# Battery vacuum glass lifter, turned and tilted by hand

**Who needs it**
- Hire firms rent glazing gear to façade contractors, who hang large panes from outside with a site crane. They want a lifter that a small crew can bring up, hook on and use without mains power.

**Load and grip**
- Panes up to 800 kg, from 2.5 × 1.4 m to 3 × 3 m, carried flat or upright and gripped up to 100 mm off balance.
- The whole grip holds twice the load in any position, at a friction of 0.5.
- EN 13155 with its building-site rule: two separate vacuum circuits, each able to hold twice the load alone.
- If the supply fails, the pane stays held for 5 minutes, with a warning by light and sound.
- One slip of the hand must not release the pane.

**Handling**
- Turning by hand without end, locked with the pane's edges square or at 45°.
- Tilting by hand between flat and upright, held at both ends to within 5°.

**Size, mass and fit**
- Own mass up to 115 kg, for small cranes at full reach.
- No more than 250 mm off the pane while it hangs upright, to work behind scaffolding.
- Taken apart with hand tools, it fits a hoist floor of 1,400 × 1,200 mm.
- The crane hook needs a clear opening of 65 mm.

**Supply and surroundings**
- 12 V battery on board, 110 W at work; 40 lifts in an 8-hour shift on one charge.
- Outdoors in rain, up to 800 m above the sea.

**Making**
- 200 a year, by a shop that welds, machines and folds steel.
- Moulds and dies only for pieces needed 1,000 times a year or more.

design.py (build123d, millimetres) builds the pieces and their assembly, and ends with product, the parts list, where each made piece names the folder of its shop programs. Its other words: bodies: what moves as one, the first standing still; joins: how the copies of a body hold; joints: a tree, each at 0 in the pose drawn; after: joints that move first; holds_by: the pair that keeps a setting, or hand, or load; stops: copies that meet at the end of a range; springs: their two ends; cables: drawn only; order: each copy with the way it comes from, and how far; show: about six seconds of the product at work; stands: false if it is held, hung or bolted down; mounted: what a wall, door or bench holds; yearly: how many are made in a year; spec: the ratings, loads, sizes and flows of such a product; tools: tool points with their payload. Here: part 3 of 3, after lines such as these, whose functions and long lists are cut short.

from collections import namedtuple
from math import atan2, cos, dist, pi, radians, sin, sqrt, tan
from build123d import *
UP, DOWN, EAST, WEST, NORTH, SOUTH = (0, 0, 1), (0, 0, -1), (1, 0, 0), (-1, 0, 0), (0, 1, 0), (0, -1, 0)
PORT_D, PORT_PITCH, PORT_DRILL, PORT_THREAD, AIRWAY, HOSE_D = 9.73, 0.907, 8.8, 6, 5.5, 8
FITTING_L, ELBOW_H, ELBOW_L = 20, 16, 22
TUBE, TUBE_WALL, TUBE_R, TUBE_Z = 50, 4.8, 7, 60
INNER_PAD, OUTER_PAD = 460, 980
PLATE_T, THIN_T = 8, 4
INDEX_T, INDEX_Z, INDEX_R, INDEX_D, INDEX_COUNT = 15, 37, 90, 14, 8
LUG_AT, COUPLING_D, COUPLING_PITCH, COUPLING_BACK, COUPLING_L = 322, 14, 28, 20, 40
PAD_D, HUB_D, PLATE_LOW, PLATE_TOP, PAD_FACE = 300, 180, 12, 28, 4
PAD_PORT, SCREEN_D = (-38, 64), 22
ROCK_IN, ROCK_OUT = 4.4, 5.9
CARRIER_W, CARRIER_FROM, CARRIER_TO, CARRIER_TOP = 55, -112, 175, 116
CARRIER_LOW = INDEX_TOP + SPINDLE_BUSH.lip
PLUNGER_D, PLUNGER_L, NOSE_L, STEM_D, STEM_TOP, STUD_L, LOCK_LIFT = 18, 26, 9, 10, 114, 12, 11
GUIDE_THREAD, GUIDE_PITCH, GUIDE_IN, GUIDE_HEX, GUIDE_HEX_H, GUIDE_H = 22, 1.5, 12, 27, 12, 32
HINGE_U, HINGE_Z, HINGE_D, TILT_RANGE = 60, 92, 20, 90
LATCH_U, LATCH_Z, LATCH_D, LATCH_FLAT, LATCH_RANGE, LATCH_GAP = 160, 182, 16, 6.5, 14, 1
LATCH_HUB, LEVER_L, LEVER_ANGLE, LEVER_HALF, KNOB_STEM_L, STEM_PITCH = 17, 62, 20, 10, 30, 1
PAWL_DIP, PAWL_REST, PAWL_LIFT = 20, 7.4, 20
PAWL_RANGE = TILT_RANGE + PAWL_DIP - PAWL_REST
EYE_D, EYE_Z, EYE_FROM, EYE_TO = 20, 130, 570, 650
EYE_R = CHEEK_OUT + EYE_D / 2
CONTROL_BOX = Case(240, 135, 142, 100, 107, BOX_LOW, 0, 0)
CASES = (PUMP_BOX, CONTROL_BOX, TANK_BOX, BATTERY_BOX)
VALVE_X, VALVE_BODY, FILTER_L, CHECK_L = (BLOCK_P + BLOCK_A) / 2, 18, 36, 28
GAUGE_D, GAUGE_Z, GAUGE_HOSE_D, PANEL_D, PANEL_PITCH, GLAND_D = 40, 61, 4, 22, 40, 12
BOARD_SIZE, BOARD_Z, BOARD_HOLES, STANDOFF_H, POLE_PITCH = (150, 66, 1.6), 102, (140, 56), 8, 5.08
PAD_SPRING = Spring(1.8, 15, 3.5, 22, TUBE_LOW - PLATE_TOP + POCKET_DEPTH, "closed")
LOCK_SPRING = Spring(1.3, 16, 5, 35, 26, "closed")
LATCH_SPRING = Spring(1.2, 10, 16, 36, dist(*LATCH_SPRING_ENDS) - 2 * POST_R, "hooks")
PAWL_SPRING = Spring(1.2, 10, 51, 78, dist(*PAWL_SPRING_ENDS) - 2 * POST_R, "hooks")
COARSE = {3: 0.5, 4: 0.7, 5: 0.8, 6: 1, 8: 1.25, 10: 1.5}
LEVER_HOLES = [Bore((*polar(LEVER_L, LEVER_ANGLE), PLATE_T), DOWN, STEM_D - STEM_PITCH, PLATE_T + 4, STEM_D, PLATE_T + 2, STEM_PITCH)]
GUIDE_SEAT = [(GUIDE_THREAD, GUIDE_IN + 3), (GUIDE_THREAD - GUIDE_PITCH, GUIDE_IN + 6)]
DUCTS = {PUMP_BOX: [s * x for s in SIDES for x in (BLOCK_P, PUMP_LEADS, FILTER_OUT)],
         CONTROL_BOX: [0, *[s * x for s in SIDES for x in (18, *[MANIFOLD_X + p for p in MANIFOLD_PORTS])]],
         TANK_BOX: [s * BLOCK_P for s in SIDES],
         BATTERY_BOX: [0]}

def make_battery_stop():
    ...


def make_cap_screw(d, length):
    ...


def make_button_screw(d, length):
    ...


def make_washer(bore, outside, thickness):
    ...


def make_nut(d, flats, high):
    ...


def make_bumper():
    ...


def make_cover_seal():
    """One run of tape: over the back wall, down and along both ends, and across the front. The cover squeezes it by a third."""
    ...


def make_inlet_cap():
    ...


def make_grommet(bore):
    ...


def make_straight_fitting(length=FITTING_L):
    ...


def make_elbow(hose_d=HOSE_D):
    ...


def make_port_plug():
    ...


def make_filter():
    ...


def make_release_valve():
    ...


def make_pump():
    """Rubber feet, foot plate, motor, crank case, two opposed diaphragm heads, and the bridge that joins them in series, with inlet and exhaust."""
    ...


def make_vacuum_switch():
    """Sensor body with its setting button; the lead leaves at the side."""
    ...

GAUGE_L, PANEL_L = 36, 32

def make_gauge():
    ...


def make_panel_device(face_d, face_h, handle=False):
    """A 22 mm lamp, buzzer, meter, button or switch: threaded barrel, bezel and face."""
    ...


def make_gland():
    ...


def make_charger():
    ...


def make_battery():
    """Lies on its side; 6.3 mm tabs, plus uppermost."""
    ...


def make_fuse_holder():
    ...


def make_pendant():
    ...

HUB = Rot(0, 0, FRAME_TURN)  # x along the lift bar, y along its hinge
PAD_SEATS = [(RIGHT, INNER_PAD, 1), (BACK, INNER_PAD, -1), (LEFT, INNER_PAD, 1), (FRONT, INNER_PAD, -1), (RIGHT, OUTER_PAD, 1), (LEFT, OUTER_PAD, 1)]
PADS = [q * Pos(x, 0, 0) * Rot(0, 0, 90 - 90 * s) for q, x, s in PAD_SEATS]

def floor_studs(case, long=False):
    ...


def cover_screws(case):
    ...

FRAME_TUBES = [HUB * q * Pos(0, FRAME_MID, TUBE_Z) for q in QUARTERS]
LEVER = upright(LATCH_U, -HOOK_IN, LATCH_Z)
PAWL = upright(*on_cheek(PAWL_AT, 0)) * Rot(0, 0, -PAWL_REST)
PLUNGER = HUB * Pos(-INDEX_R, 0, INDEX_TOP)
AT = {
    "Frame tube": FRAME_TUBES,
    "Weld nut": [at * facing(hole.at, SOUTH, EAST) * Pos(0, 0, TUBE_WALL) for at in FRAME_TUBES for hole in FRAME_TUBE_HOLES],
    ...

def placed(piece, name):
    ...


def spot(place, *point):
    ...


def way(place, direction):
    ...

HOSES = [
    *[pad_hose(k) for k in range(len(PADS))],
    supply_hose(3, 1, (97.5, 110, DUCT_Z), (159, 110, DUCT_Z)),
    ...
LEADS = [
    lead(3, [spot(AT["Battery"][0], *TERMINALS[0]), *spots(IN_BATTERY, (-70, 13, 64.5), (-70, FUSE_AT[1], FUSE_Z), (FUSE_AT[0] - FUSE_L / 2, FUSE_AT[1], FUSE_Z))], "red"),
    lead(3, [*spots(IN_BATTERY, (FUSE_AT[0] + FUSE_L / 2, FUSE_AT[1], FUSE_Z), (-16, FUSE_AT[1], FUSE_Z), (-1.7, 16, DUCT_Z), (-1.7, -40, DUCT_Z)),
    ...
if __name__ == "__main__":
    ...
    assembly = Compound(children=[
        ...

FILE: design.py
        *placed(make_bumper(), "Bumper"),  # Bumper
        *placed(make_cover_seal(), "Cover seal"),  # Cover seal
        *placed(make_inlet_cap(), "Inlet cap"),  # Inlet cap
        *placed(make_grommet(9), "Grommet"),  # Grommet
        *placed(make_grommet(0), "Blind grommet"),  # Blind grommet
        *placed(make_pump(), "Pump"),  # Pump
        *placed(make_release_valve(), "Release valve"),  # Release valve
        *placed(make_cap_screw(4, 25), "Valve screw"),  # Valve screw
        *placed(make_straight_fitting(CHECK_L), "Check valve"),  # Check valve
        *placed(make_straight_fitting(), "Block fitting"),  # Block fitting
        *placed(make_straight_fitting(), "Manifold fitting"),  # Manifold fitting
        *placed(make_filter(), "Filter"),  # Filter
        *placed(make_elbow(), "Filter elbow"),  # Filter elbow
        *placed(make_elbow(), "Tank elbow"),  # Tank elbow
        *placed(make_elbow(GAUGE_HOSE_D), "Gauge elbow"),  # Gauge elbow
        *placed(make_port_plug(), "Port plug"),  # Port plug
        *placed(make_vacuum_switch(), "Vacuum switch"),  # Vacuum switch
        *placed(make_vacuum_switch(), "Pump switch"),  # Pump switch
        *placed(make_charger(), "Charger"),  # Charger
        *placed(make_washer(3, 4.2, STANDOFF_H), "Standoff"),  # Standoff
        *placed(make_button_screw(3, 6), "Board screw"),  # Board screw
        *placed(make_gauge(), "Gauge"),  # Gauge
        *placed(make_washer(GAUGE_D, 48, 5), "Gauge nut"),  # Gauge nut
        *placed(make_panel_device(24, 10), "Red lamp"),  # Red lamp
        *placed(make_panel_device(24, 10), "Green lamp"),  # Green lamp
        *placed(make_panel_device(26, 6), "Voltmeter"),  # Voltmeter
        *placed(make_panel_device(24, 7), "Buzzer"),  # Buzzer
        *placed(make_panel_device(20, 8), "Enable button"),  # Enable button
        *placed(make_panel_device(26, 6, True), "Isolator"),  # Isolator
        *placed(make_washer(PANEL_D, 28, 6), "Panel nut"),  # Panel nut
        *placed(make_gland(), "Gland"),  # Gland
        *placed(make_nut(GLAND_D, 17, 4), "Gland nut"),  # Gland nut
        *placed(make_battery(), "Battery"),  # Battery
        *placed(make_battery_stop(), "Battery stop"),  # Battery stop
        *placed(make_fuse_holder(), "Fuse holder"),  # Fuse holder
        *placed(make_pendant(), "Pendant"),  # Pendant
    ])

# ---------------------------------------------------------------- product

YELLOW, ZINC, BLACK = "#f7c400 paint", "zinc steel", "blackened steel"
S355, S235, DC01, C45 = "structural steel S355", "mild steel S235", "steel DC01", "steel C45"
CRMO, FREE_CUTTING, STAINLESS = "alloy steel 42CrMo4", "free-cutting steel 11SMnPb30", "stainless steel 304"
A356, AL6061, BRONZE, WEAR_PLATE = "aluminium A356", "aluminium 6061-T6", "phosphor bronze", "wear steel 450 HB"
RATED_KG, OWN_KG = 800, 100
HOOK_POINT = spot(HUB, EYE_TO + EYE_R, 0, EYE_Z)


def thread(male, d, start, end, pitch=None, at=(0, 0)):
    return {"male": male, "d": d, "pitch": pitch or COARSE[d], "from": [*at, start], "to": [*at, end]}


def made(folder, material, finish, **more):
    return {"folder": folder, "material": material, "finish": finish, **more}


def unit(name, finish, material, grams, *threads):
    return {"bought": name, "finish": finish, "material": material, "grams": grams, "threads": list(threads)}


def every(*names):
    return [f"{name}-{k + 1}" for name in names for k in range(len(AT[name]))]


def share(name, k, groups):
    """The numbers of the copies that fall to the k-th of so many equal groups."""
    count = len(AT[name]) // groups
    return range(k * count + 1, (k + 1) * count + 1)


def put(name, side=UP, travel=40, numbers=None):
    """Steps that bring copies in, each from that side of its own; those that come the same way share a step."""
    steps = {}
    for n in numbers or share(name, 0, 1):
        steps.setdefault(tuple(round(v, 6) + 0 for v in way(AT[name][n - 1], side)), []).append(f"{name}-{n}")
    return [{"put": copies, "from": list(direction), "travel": travel} for direction, copies in steps.items()]


def group(name, steps, side=UP, travel=160):
    return [{"group": name, "steps": steps}, {"put": [f"@{name}"], "from": list(side), "travel": travel}]


def by_case(counts):
    """For each box, the numbers of its copies of a piece that all boxes have."""
    return [range(sum(counts[:k]) + 1, sum(counts[:k + 1]) + 1) for k in range(len(counts))]


PORT_STUD, PANEL_BARREL = thread(True, PORT_D, 0, -PORT_THREAD, PORT_PITCH), thread(True, PANEL_D, 0, -PANEL_L, 1)
ELBOW = unit("swivel push-in elbow G1/8 for 8 mm hose, nickel plated", "chrome", "brass", 22, PORT_STUD)
FITTING = unit("push-in fitting G1/8 for 8 mm hose, nickel plated", "chrome", "brass", 14, PORT_STUD)
SWITCH = unit("electronic vacuum switch G1/8, 12 V, PNP, IP65, adjustable points", "black plastic", "brass", 25, PORT_STUD)
TRAYS = ("Pump tray", "Control tray", "Tank tray", "Battery tray")
TRAY_NUTS = by_case([len(cover_screws(case)) for case in CASES])
TRAY_GROMMETS = by_case([len(DUCTS[case]) for case in CASES])
TRAY_STUDS = by_case([len(floor_studs(case)) for case in CASES])
PAD_PIECES = ("Pad plate", "Pad rubber", "Port screen", "Pad elbow", "Pad bracket", "Bracket screw", "Pad pin", "Pad pin clip")


def pad_steps(k):
    def mine(name, side=UP, travel=40):
        return put(name, side, travel, share(name, k, len(PADS)))

    bench = [*mine("Pad plate"), {"put": [f"Pad rubber-{k + 1}"], "in_place": "poured"}, *mine("Port screen"), *mine("Pad bracket"),
             *mine("Bracket screw"), *mine("Pad elbow"), *mine("Pad spring")]
    return [*group(f"pad {k + 1}", bench, DOWN, 100), *mine("Pad pin", DOWN, 90), *mine("Pad pin clip", WEST)]


def frame_tube_steps(k):
    bench = [*put("Frame tube", numbers=[k + 1]), *put("Weld nut", EAST, 80, [2 * k + 1]), *put("Weld nut", WEST, 80, [2 * k + 2])]
    return group(f"frame tube {k + 1}", bench, way(FRAME_TUBES[k], NORTH), 40)


def tray_steps(k):
    bench = [*put(TRAYS[k]), *put("Cover nut", UP, 10, TRAY_NUTS[k]), *put("Floor stud", DOWN, 20, TRAY_STUDS[k])]
    if CASES[k] is CONTROL_BOX:
        bench += [*put("Manifold stud", DOWN), *put("Standoff", DOWN, 15), *put("Cover seal", UP, 120)]
    bench += [*put("Grommet", UP, 10, TRAY_GROMMETS[k]), *put("Bumper", DOWN, 10, share("Bumper", k, len(CASES)))]
    return group(TRAYS[k].lower(), bench, DOWN)


def manifold_steps(k):
    bench = [step for name in ("Manifold", "Port plug", "Manifold fitting", "Gauge elbow", "Vacuum switch") for step in put(name, UP, 20, share(name, k, 2))]
    return group(f"manifold {k + 1}", bench)


def tank_steps(k):
    return group(f"tank {k + 1}", [step for name in ("Tank foot", "Tank shell", "Tank lid", "Tank elbow") for step in put(name, UP, 20, [k + 1])])


def airway(inlet, outlet):
    return {"of": "air", "bar": 0.8, "in": inlet, "out": outlet, "bore": 4}  # 0.8 bar below the air outside


def spring_between(name, k, spring, first, second):
    at = AT[name][k]
    return {"copy": f"{name}-{k + 1}", "from": [first, at.position], "to": [second, spot(at, 0, 0, spring.fitted)]}


product = {
    "name": "Vacuum glass lifter 800 kg",
    "yearly": 200,
    "pieces": {
        "Frame tube": made("frame_tube", S355, YELLOW),
        "Socket": made("socket", S355, YELLOW),
        "Index plate": made("index_plate", S355, YELLOW),
        "Rail post": made("rail_post", S235, YELLOW),
        "Guard rail": made("guard_rail", S235, YELLOW),
        "Coupling lug": made("coupling_lug", S355, YELLOW),
        "Spigot": made("spigot", S355, ZINC),
        "Arm": made("arm", S355, YELLOW),
        "Arm pin": made("arm_pin", C45, BLACK),
        "Pad plate": made("pad_plate", A356, "aluminium"),
        "Pad rubber": made("pad_rubber", "rubber EPDM", "#d9d9d6 rubber"),
        "Pad bracket": made("pad_bracket", A356, "aluminium"),
        "Pad spring": made("pad_spring", STAINLESS, "stainless steel"),
        "Pad pin": made("pad_pin", C45, ZINC),
        "Spindle": made("spindle", CRMO, BLACK),
        "Spindle cap": made("spindle_cap", C45, ZINC),
        "Carrier": made("carrier", C45, ZINC, threads=[thread(False, GUIDE_THREAD, CARRIER_TOP, CARRIER_TOP - GUIDE_SEAT[0][1], GUIDE_PITCH, (-INDEX_R, 0))]),
        "Spindle bush": made("spindle_bush", BRONZE, "bronze"),
        "Hinge bush": made("hinge_bush", BRONZE, "bronze"),
        "Lock plunger": made("lock_plunger", CRMO, ZINC, threads=[thread(True, 8, STEM_TOP + 2, STEM_TOP + STUD_L)]),
        "Lock spring": made("lock_spring", STAINLESS, "stainless steel"),
        "Plunger guide": made("plunger_guide", FREE_CUTTING, ZINC, threads=[thread(True, GUIDE_THREAD, -3, -GUIDE_IN, GUIDE_PITCH)]),
        "Lift bar": made("lift_bar", S355, YELLOW),
        "Cheek": made("cheek", S355, YELLOW),
        "Elbow plate": made("elbow_plate", S355, YELLOW),
        "End plate": made("end_plate", S355, YELLOW),
        "Head plate": made("head_plate", S355, YELLOW),
        "Lifting eye": made("lifting_eye", S355, YELLOW),
        "Hinge pin": made("hinge_pin", CRMO, ZINC),
        "Latch shaft": made("latch_shaft", CRMO, ZINC),
        "Latch lever": made("latch_lever", WEAR_PLATE, ZINC, threads=[thread(False, STEM_D, PLATE_T, 0, STEM_PITCH, LEVER_HOLES[0].at[:2])]),
        "Latch hook": made("latch_hook", WEAR_PLATE, ZINC),
        "Knob stem": made("knob_stem", S355, ZINC, threads=[thread(True, 8, KNOB_STEM_L + 2, KNOB_STEM_L + STUD_L), thread(True, STEM_D, -2, -PLATE_T, STEM_PITCH)]),
        "Latch spring": made("latch_spring", STAINLESS, "stainless steel"),
        "Pawl": made("pawl", C45, ZINC),
        "Pawl shaft": made("pawl_shaft", CRMO, ZINC),
        "Pawl finger": made("pawl_finger", S355, ZINC),
        "Pawl spring": made("pawl_spring", STAINLESS, "stainless steel"),
        "Pump tray": made("pump_tray", DC01, YELLOW),
        "Pump cover": made("pump_cover", DC01, YELLOW),
        "Control tray": made("control_tray", DC01, YELLOW),
        "Control cover": made("control_cover", DC01, YELLOW),
        "Tank tray": made("tank_tray", DC01, YELLOW),
        "Tank cover": made("tank_cover", DC01, YELLOW),
        "Battery tray": made("battery_tray", DC01, YELLOW),
        "Battery lid": made("battery_lid", DC01, YELLOW),
        "Battery strap": made("battery_strap", DC01, ZINC),
        "Box spacer": made("box_spacer", AL6061, "aluminium"),
        "Clamp plate": made("clamp_plate", S355, ZINC),
        "Battery stop": made("battery_stop", AL6061, "aluminium"),
        "Tank foot": made("tank_foot", S355, YELLOW),
        "Tank shell": made("tank_shell", S355, YELLOW),
        "Tank lid": made("tank_lid", S355, YELLOW),
        "Valve block": made("valve_block", AL6061, "aluminium"),
        "Manifold": made("manifold", AL6061, "aluminium"),
        "Control board": made("control_board", "FR4", "green plastic"),
        "Coupling": unit("self-closing bulkhead quick coupling M14x1.5 for 8 mm hose", "chrome", "brass", 55, thread(True, COUPLING_D, 0, -PLATE_T, 1.5)),
        "Rail cap": unit("domed ribbed plug for 26.9 tube", "#f7c400 plastic", "LDPE", 4),
        "Tube plug": unit("ribbed plug for 50 x 50 tube", "black plastic", "LDPE", 12),
        "Arm pin clip": {"bought": "DIN6799 8"},
        "Pad pin clip": {"bought": "DIN6799 9"},
        "Port screen": unit("flat screw-in filter screen G1/8", "brass", "brass", 5, PORT_STUD),
        "Weld nut": unit("hexagon weld nut M8", "steel", "steel", 6, thread(False, 8, 0, 6.5)),
        "Loom tie": unit("push-mount cable tie 200 x 4.8", "black plastic", "PA6", 2),
        "Hose tie": unit("push-mount cable tie 100 x 4.8", "black plastic", "PA6", 1),
        "Pad elbow": unit("banjo push-in elbow G1/8 with hexagon socket, for 8 mm hose, nickel plated", "chrome", "brass", 26, PORT_STUD),
        "Bracket screw": {"bought": "ISO4762 M6x16", "finish": BLACK},
        "Flange screw": {"bought": "ISO4762 M8x25"},  # class 12.9
        "Cap screw": {"bought": "ISO4762 M8x25"},
        "Cap dowel": {"bought": "ISO2338 6x16"},
        "Catch pin": unit("hardened stainless dowel pin ISO 8734 16 x 100, C1", "stainless steel", "stainless steel 420", 158),
        "Pawl pin": unit("centre-grooved pin ISO 8742 4 x 24", "steel", "steel", 2),
        "Stop pin": unit("centre-grooved pin ISO 8742 12 x 80", "steel", "steel", 71),
        "Grease nipple": unit("grease nipple DIN 71412 M6", ZINC, "steel", 3, thread(True, 6, 0, -5)),
        "Ball knob": unit("ball knob DIN 319, 35 mm, M8", "#d8342c plastic", "bakelite", 30, thread(False, 8, 0, STUD_L + 3)),
        "Hinge washer": unit("large washer 10.5 x 30 x 2.5", ZINC, "steel", 12),
        "Hinge bolt": {"bought": "ISO4017 M10x20"},
        "Latch washer": unit("large washer 8.4 x 24 x 2", ZINC, "steel", 6),
        "Latch bolt": {"bought": "ISO4017 M8x16"},
        "Spring post": unit("spring post M6 with eye, 14 high", ZINC, "steel", 5, thread(True, 6, 0, -7)),
        "Spring anchor": unit("spring post M6 with eye, 23 high", ZINC, "steel", 7, thread(True, 6, 0, -7)),
        "Latch stop": {"bought": "ISO4762 M6x6", "finish": ZINC},
        "Spacer screw": {"bought": "ISO4762 M8x60"},
        "Tray screw": {"bought": "ISO7380 M8x20"},
        "Cover screw": {"bought": "ISO7380 M5x8", "finish": BLACK},
        "Cover nut": {"bought": "CLINCH M5"},
        "Floor stud": {"bought": "STUD M5x18"},
        "Manifold stud": {"bought": "STUD M5x35"},
        "Floor nut": {"bought": "ISO7040 M5"},
        "Bumper": {"bought": "FOOT 16x3"},
        "Cover seal": unit("self-adhesive closed-cell EPDM foam tape 6 x 1.5", "black rubber", "foam", 2),
        "Inlet cap": unit("rubber cap for a C8 inlet", "black rubber", "rubber", 3),
        "Grommet": unit("grommet 9 x 12 x 1.5", "black rubber", "rubber", 1),
        "Blind grommet": unit("blind grommet 12 x 1.5", "yellow rubber", "rubber", 1),
        "Pump": unit("two-stage diaphragm vacuum pump 12 V 48 W, 20 L/min, to -97 kPa, on rubber feet", "dark grey paint", "aluminium", 950),
        "Release valve": unit("bistable 3/2 solenoid vacuum valve 12 V 6 W, grip and release coils, with base seal", "black plastic", "aluminium", 160),

        "Valve screw": {"bought": "ISO4762 M4x25"},
        "Check valve": unit("check valve G1/8 to 8 mm hose", "brass", "brass", 22, PORT_STUD),
        "Block fitting": FITTING,
        "Manifold fitting": FITTING,
        "Filter": unit("vacuum line filter G1/8 with bowl and hydrophobic membrane, for any position", "light grey plastic", "PA6", 45, PORT_STUD, thread(False, PORT_D, FILTER_L, FILTER_L - 8, PORT_PITCH)),
        "Filter elbow": ELBOW,
        "Tank elbow": ELBOW,
        "Gauge elbow": unit("swivel push-in elbow G1/8 for 4 mm hose, nickel plated", "chrome", "brass", 18, PORT_STUD),
        "Port plug": unit("socket plug G1/8", "brass", "brass", 3, PORT_STUD),
        "Vacuum switch": SWITCH,
        "Pump switch": SWITCH,
        "Charger": unit("sealed class II lead-acid charger 12 V 1 A with fused C8 inlet", "black plastic", "ABS", 220),
        "Standoff": {"bought": "STANDOFF M3x8"},
        "Board screw": {"bought": "ISO7045 M3x6"},
        "Gauge": unit("panel vacuum gauge 40 mm, 0 to -100 kPa", "chrome", "steel", 80, thread(True, GAUGE_D, 0, -22, 1.5)),
        "Gauge nut": unit("knurled ring nut M40x1.5", "black plastic", "PA6", 4, thread(False, GAUGE_D, 0, 5, 1.5)),
        "Red lamp": unit("red LED lamp 22 mm, 12 V 0.3 W", "red plastic", "PC", 18, PANEL_BARREL),
        "Green lamp": unit("green LED lamp 22 mm, 12 V 0.3 W", "green plastic", "PC", 18, PANEL_BARREL),
        "Voltmeter": unit("panel voltmeter 22 mm, 12 V 0.2 W", "black plastic", "PC", 18, PANEL_BARREL),
        "Buzzer": unit("panel buzzer 22 mm, 12 V 0.3 W", "black plastic", "PC", 18, PANEL_BARREL),
        "Enable button": unit("push button 22 mm, 12 V 3 A", "blue plastic", "PC", 25, PANEL_BARREL),
        "Isolator": unit("two-pole rotary isolator switch 22 mm, 12 V 20 A", "red plastic", "PA6", 40, PANEL_BARREL),
        "Panel nut": unit("knurled ring nut M22x1", "black plastic", "PA6", 2, thread(False, PANEL_D, 0, 6, 1)),
        "Gland": {"bought": "GLAND M12"},
        "Gland nut": unit("gland lock nut M12x1.5", "black plastic", "PA6", 1, thread(False, GLAND_D, 0, 4, 1.5)),
        "Battery": unit("sealed lead-acid battery 12 V 9 Ah", "black plastic", "ABS", 2700),
        "Strap foam": unit("self-adhesive foam tape 25 x 6", "black rubber", "foam", 3),
        "Fuse holder": unit("blade fuse 15 A in its holder", "black plastic", "PA6", 20),
        "Pendant": unit("pendant control 12 V with grip and release buttons and 100 N magnet back", "#eee4e0 plastic", "ABS", 220),
    },
    "bodies": {
        "frame": every("Index plate", "Frame tube", "Socket"),
        "carrier": every("Carrier", "Spindle bush", "Hinge bush", "Catch pin", "Stop pin", "Grease nipple", "Plunger guide"),
        "plunger": ["Lock plunger-1", "Ball knob-1"],
        "lift bar": every("Lift bar", "Cheek", "Elbow plate", "End plate", "Head plate", "Lifting eye", "Hinge pin", "Hinge washer", "Hinge bolt", "Spring anchor", "Latch stop"),
        "latch": [*every("Latch shaft", "Latch lever", "Latch hook", "Knob stem"), *every("Latch washer")[:2], *every("Latch bolt")[:2], "Ball knob-2", "Spring post-1"],
        "pawl": [*every("Pawl", "Pawl shaft", "Pawl pin", "Pawl finger"), "Latch washer-3", "Latch bolt-3", "Spring post-2"],
        **{f"pad {k + 1}": [f"{name}-{n}" for name in PAD_PIECES for n in share(name, k, len(PADS))] for k in range(len(PADS))},
    },
    "joins": [
        # MAG fillet welds
        *[[f"Frame tube-{k + 1}", f"Socket-{(k + n) % 4 + 1}", "weld"] for k in range(4) for n in (1, 2)],
        *[[nut, f"Frame tube-{k // 2 + 1}", "weld"] for k, nut in enumerate(every("Weld nut"))],
        *[[tube, "Index plate-1", "weld"] for tube in every("Frame tube")],
        *[[f"{name}-{n}", f"Socket-{n}", "weld"] for name in ("Rail post", "Coupling lug") for n in range(1, 5)],
        *[[post, "Guard rail-1", "weld"] for post in every("Rail post")],
        *[[copy, "Lift bar-1", "weld"] for copy in every("Cheek", "Elbow plate", "End plate", "Head plate")],
        *[[copy, "Lifting eye-1", "weld"] for copy in every("Head plate")],
        *[[f"{name}-{n}", f"Tank shell-{n}", "weld"] for name in ("Tank foot", "Tank lid") for n in (1, 2)],
        *[[rubber, insert, "overmould"] for rubber, insert in zip(every("Pad rubber"), every("Pad plate"))],
        *[[tie, "Index plate-1", "snap"] for tie in every("Loom tie", "Hose tie")],
        *[[copy, "Carrier-1", "press"] for copy in every("Spindle bush", "Hinge bush", "Catch pin", "Stop pin")],
        *[[cap, "Guard rail-1", "press"] for cap in every("Rail cap")],
        *[[plug, arm, "press"] for plug, arm in zip(every("Tube plug"), every("Arm"))],
        *[[f"Cover nut-{n}", f"{name}-1", "press"] for name, numbers in zip(TRAYS, TRAY_NUTS) for n in numbers],
        *[[f"Grommet-{n}", f"{name}-1", "snap"] for name, numbers in zip(TRAYS, TRAY_GROMMETS) for n in numbers],
        *[[copy, "Battery tray-1", "snap"] for copy in every("Blind grommet")],
        *[[f"Floor stud-{n}", f"{name}-1", "press"] for name, numbers in zip(TRAYS, TRAY_STUDS) for n in numbers],
        *[[f"Bumper-{n}", f"{name}-1", "glue"] for k, name in enumerate(TRAYS) for n in share("Bumper", k, len(TRAYS))],
        ["Cover seal-1", "Control tray-1", "glue"],
        ["Inlet cap-1", "Control cover-1", "snap"],
        ["Pawl pin-1", "Pawl shaft-1", "press"],
        *[[copy, "Control tray-1", "press"] for copy in every("Standoff", "Manifold stud")],
        *[[foam, "Battery strap-1", "glue"] for foam in every("Strap foam")],
        ["Pendant-1", "Pump cover-1", "magnet"],
        # Cover nuts, studs and standoffs clinch themselves into the sheet as they are pressed
        # Bracket, flange, cap, hinge and latch screws, the spring posts, plunger guide, knob stem and both knobs go in with medium threadlocker
    ],
    "joints": [
        {"name": "rotation", "type": "hinge", "on": "frame", "moves": "carrier", "at": [0, 0, CARRIER_LOW], "axis": UP, "after": {"lock": LOCK_LIFT},
         "holds_by": ["Lock plunger-1", "Index plate-1"]},
        {"name": "lock", "type": "slide", "on": "carrier", "moves": "plunger", "at": PLUNGER.position, "axis": UP, "range": [0, LOCK_LIFT]},
        {"name": "tilt", "type": "hinge", "on": "carrier", "moves": "lift bar", "at": spot(HUB, HINGE_U, 0, HINGE_Z), "axis": way(HUB, SOUTH),
         "range": [0, TILT_RANGE], "after": {"latch": LATCH_RANGE}, "holds_by": ["Latch hook-1", "Catch pin-1"]},
        {"name": "latch", "type": "hinge", "on": "lift bar", "moves": "latch", "at": spot(HUB, LATCH_U, 0, LATCH_Z), "axis": way(HUB, NORTH), "range": [0, LATCH_RANGE]},
        # The pawl trails on the hump as the bar rises, and drops in by itself. Under load neither it nor the hooks can be drawn.
        {"name": "pawl", "type": "hinge", "on": "lift bar", "moves": "pawl", "at": PAWL.position, "axis": way(HUB, NORTH), "range": [0, PAWL_RANGE],
         "after": {"tilt": TILT_RANGE, "latch": 0}},
        *[{"name": f"rock {k + 1}", "type": "hinge", "on": "frame", "moves": f"pad {k + 1}", "at": spot(q, x, 0, TUBE_Z), "axis": way(q, NORTH),
           "range": [-ROCK_IN if (x, s) == (INNER_PAD, 1) else -ROCK_OUT, ROCK_IN]} for k, (q, x, s) in enumerate(PAD_SEATS)],
    ],
    "stops": [
        {"joint": "lock", "at": 0, "between": ["Lock plunger-1", "Index plate-1"]},
        {"joint": "lock", "at": LOCK_LIFT, "between": ["Lock plunger-1", "Plunger guide-1"]},
        {"joint": "tilt", "at": 0, "between": ["Cheek-1", "Catch pin-1"]},
        {"joint": "tilt", "at": TILT_RANGE, "between": ["Cheek-1", "Stop pin-1"]},
        {"joint": "latch", "at": 0, "between": ["Latch hook-1", "Latch stop-2"]},
        {"joint": "latch", "at": LATCH_RANGE, "between": ["Latch lever-1", "Latch stop-1"]},
        {"joint": "pawl", "at": PAWL_RANGE, "between": ["Pawl finger-1", "Latch hook-1"]},
    ],
    "springs": [
        spring_between("Lock spring", 0, LOCK_SPRING, "plunger", "carrier"),
        spring_between("Latch spring", 0, LATCH_SPRING, "lift bar", "latch"),
        spring_between("Pawl spring", 0, PAWL_SPRING, "lift bar", "pawl"),
        *[spring_between("Pad spring", k, PAD_SPRING, f"pad {k // 2 + 1}", "frame") for k in range(2 * len(PADS))],
    ],
    # Main rail: 12 V from the 9 Ah battery, 9.2 A at work, through the 15 A fuse and the isolator to J1, a three-way 16 A plug, in 1.25 mm2.
    # The charger gives 1 A to the battery's side of the isolator and returns at J1's third way.
    # Pumps, 4 A each: 7.5 A fuses F1 and F2, Q1 and Q2, at J2 and J3, twin 1 mm2. The pump switches at J11 and J12, three cores,
    # keep the tanks evacuated for as long as the isolator is on; only the isolator stops them.
    # Release valves, 0.5 A a coil: 3 A fuse F3, at J4 and J5, four cores. They stay at grip or at release without power.
    # The release coils' current passes the enable button at J10 on its plus side and the pendant's release button on its minus side.
    # Pendant: J8, three cores; its buttons switch the coils to ground, and it carries no supply.
    # Alarm: 0.5 A fuse F4. Both vacuum switches (J6 and J7, three cores) light the green lamp through Q5 and Q6. Q4 works the red lamp and buzzer
    # unless these and a battery over 11 V hold it off, so it sounds until the pads hold. Lamps, buzzer and voltmeter have twin leads from J9.
    # Standby rail: a 9 V cell on the board, 40 mA, sounds the alarm if the main rail fails; the isolator's second pole switches it at J13.
    "cables": HOSES + LEADS,
    "order": [
        # Weldments are coated before anything is fitted to them; hoses and leads are laid before the covers go on
        *put("Index plate"), *[step for k in range(len(FRAME_TUBES)) for step in frame_tube_steps(k)],
        *put("Socket", EAST, 120), *put("Coupling lug", EAST), *put("Rail post"), *put("Guard rail"),
        *put("Spindle", DOWN, 100), *put("Flange screw"),
        *group("carrier", [*put("Carrier"), *put("Spindle bush", DOWN), *put("Hinge bush", DOWN), *put("Catch pin", UP, 100), *put("Stop pin", UP, 80),
                           *put("Grease nipple"), *put("Lock plunger", UP, 90), *put("Lock spring", UP, 110), *put("Plunger guide", UP, 90),
                           *put("Ball knob", numbers=[1])]),
        *put("Cap dowel"), *put("Spindle cap"), *put("Cap screw"),
        *put("Box spacer"), *[step for k in range(len(TRAYS)) for step in tray_steps(k)],
        *[{"put": [copy], "path": [way(at, UP) * 20, [0, 0, 120]]} for copy, at in zip(every("Clamp plate"), AT["Clamp plate"])],
        *put("Spacer screw", UP, 65), *put("Tray screw", UP, 25), *put("Blind grommet", UP, 10),
        *group("valve block", [*put("Valve block"), *put("Block fitting"), *put("Pump switch"), *put("Check valve"), *put("Filter"), *put("Filter elbow"),
                               *put("Release valve"), *put("Valve screw")]),
        *put("Pump", UP, 130), *tank_steps(0), *tank_steps(1),
        *manifold_steps(0), *manifold_steps(1), *put("Control board", UP, 20), *put("Board screw", UP, 20), *put("Charger", UP, 140),
        *put("Fuse holder", UP, 100), *put("Battery stop", UP, 100), *put("Battery", UP, 100),
        *group("strap", [*put("Battery strap"), *put("Strap foam", NORTH, 30)]), *put("Floor nut", UP, 16),
        *put("Loom tie", DOWN, 12), *put("Hose tie", DOWN, 12),
        *put("Spigot", EAST, 300), *put("Arm", EAST, 280), *put("Arm pin", DOWN, 70), *put("Arm pin clip", WEST), *put("Tube plug"), *put("Rail cap"), *put("Coupling"),
        *[step for k in range(len(PADS)) for step in pad_steps(k)],
        *group("control cover", [step for name in ("Control cover", "Gauge", "Gauge nut", "Red lamp", "Green lamp", "Voltmeter", "Buzzer", "Enable button",
                                                   "Isolator", "Panel nut", "Gland", "Gland nut", "Inlet cap") for step in put(name)]),
        *put("Pump cover", UP, 130), *put("Tank cover", UP, 130), *put("Battery lid"), *put("Cover screw", UP, 12), *put("Pendant"),
        *group("lift bar", [*put("Lift bar"), *put("Elbow plate"), *put("End plate"), *put("Cheek", DOWN, numbers=[1]), *put("Cheek", numbers=[2]),
                            *put("Head plate", DOWN, numbers=[1]), *put("Head plate", numbers=[2]), *put("Lifting eye", EAST, 80),
                            *put("Pawl", SOUTH, 80), *put("Pawl shaft", UP, 90), *put("Pawl pin", DOWN, 30)]),
        *put("Hinge pin", UP, 80), *put("Hinge washer", UP, 10), *put("Hinge bolt", UP, 22),
        *put("Latch shaft", UP, 100), *put("Latch stop"), *put("Spring anchor"),
        *group("latch lever", [*put("Latch lever"), *put("Knob stem")], way(LEVER, UP), 40), *put("Latch hook", DOWN), *put("Pawl finger", DOWN),
        *put("Spring post"), *put("Latch washer"), *put("Latch bolt"), *put("Ball knob", numbers=[2]),
        {"put": ["Latch spring-1", "Pawl spring-1"], "from": way(HUB, NORTH), "travel": 20},
    ],
    "show": [
        {"light": True, "seconds": 0.5},
        {"move": {"latch": LATCH_RANGE}, "seconds": 0.3},
        {"move": {"tilt": TILT_RANGE, "pawl": PAWL_RANGE - PAWL_LIFT}, "seconds": 1.4},
        {"move": {"latch": 0}, "seconds": 0.15},
        {"move": {"pawl": PAWL_RANGE}, "seconds": 0.15},
        {"move": {"lock": LOCK_LIFT}, "seconds": 0.3},
        {"move": {"rotation": 360}, "seconds": 2.4},
        {"move": {"lock": 0}, "seconds": 0.3},
        {"move": {"latch": LATCH_RANGE, "pawl": PAWL_RANGE - PAWL_LIFT}, "seconds": 0.3},
        {"move": {"tilt": 0, "pawl": 0}, "seconds": 1.2},
        {"move": {"latch": 0}, "seconds": 0.3},
    ],
    "tools": [{"on": "Index plate-1", "at": [0, 0, 0], "payload_kg": RATED_KG}],  # the pane's middle; the six pads share its weight
    "stands": False,  # it hangs from a crane at work, and lies on its pads between lifts
    "mounted": every("Pad rubber"),  # vacuum holds them to the pane
    "spec": {
        "grams": OWN_KG * 1000, "volts": 12, "watts": 110,
        # With the pane upright the crane pulls along the line from the pane's middle to the eye.
        "loads": [{"on": "Lifting eye-1", "newtons": round(9.81 * (RATED_KG + OWN_KG)), "way": HOOK_POINT.normalized(), "at": HOOK_POINT}],
        "flows": [
            airway(spot(PADS[0], *PAD_PORT, PLATE_TOP - 8), spot(AT["Pad elbow"][0], ELBOW_L / 2, 0, ELBOW_H)),
            airway(spot(AT["Manifold fitting"][0], 0, 0, FITTING_L / 2), spot(AT["Manifold fitting"][1], 0, 0, FITTING_L / 2)),
            airway(spot(AT["Filter elbow"][0], ELBOW_L / 2, 0, ELBOW_H), spot(AT["Check valve"][0], 0, 0, CHECK_L / 2)),
        ],
    },
}
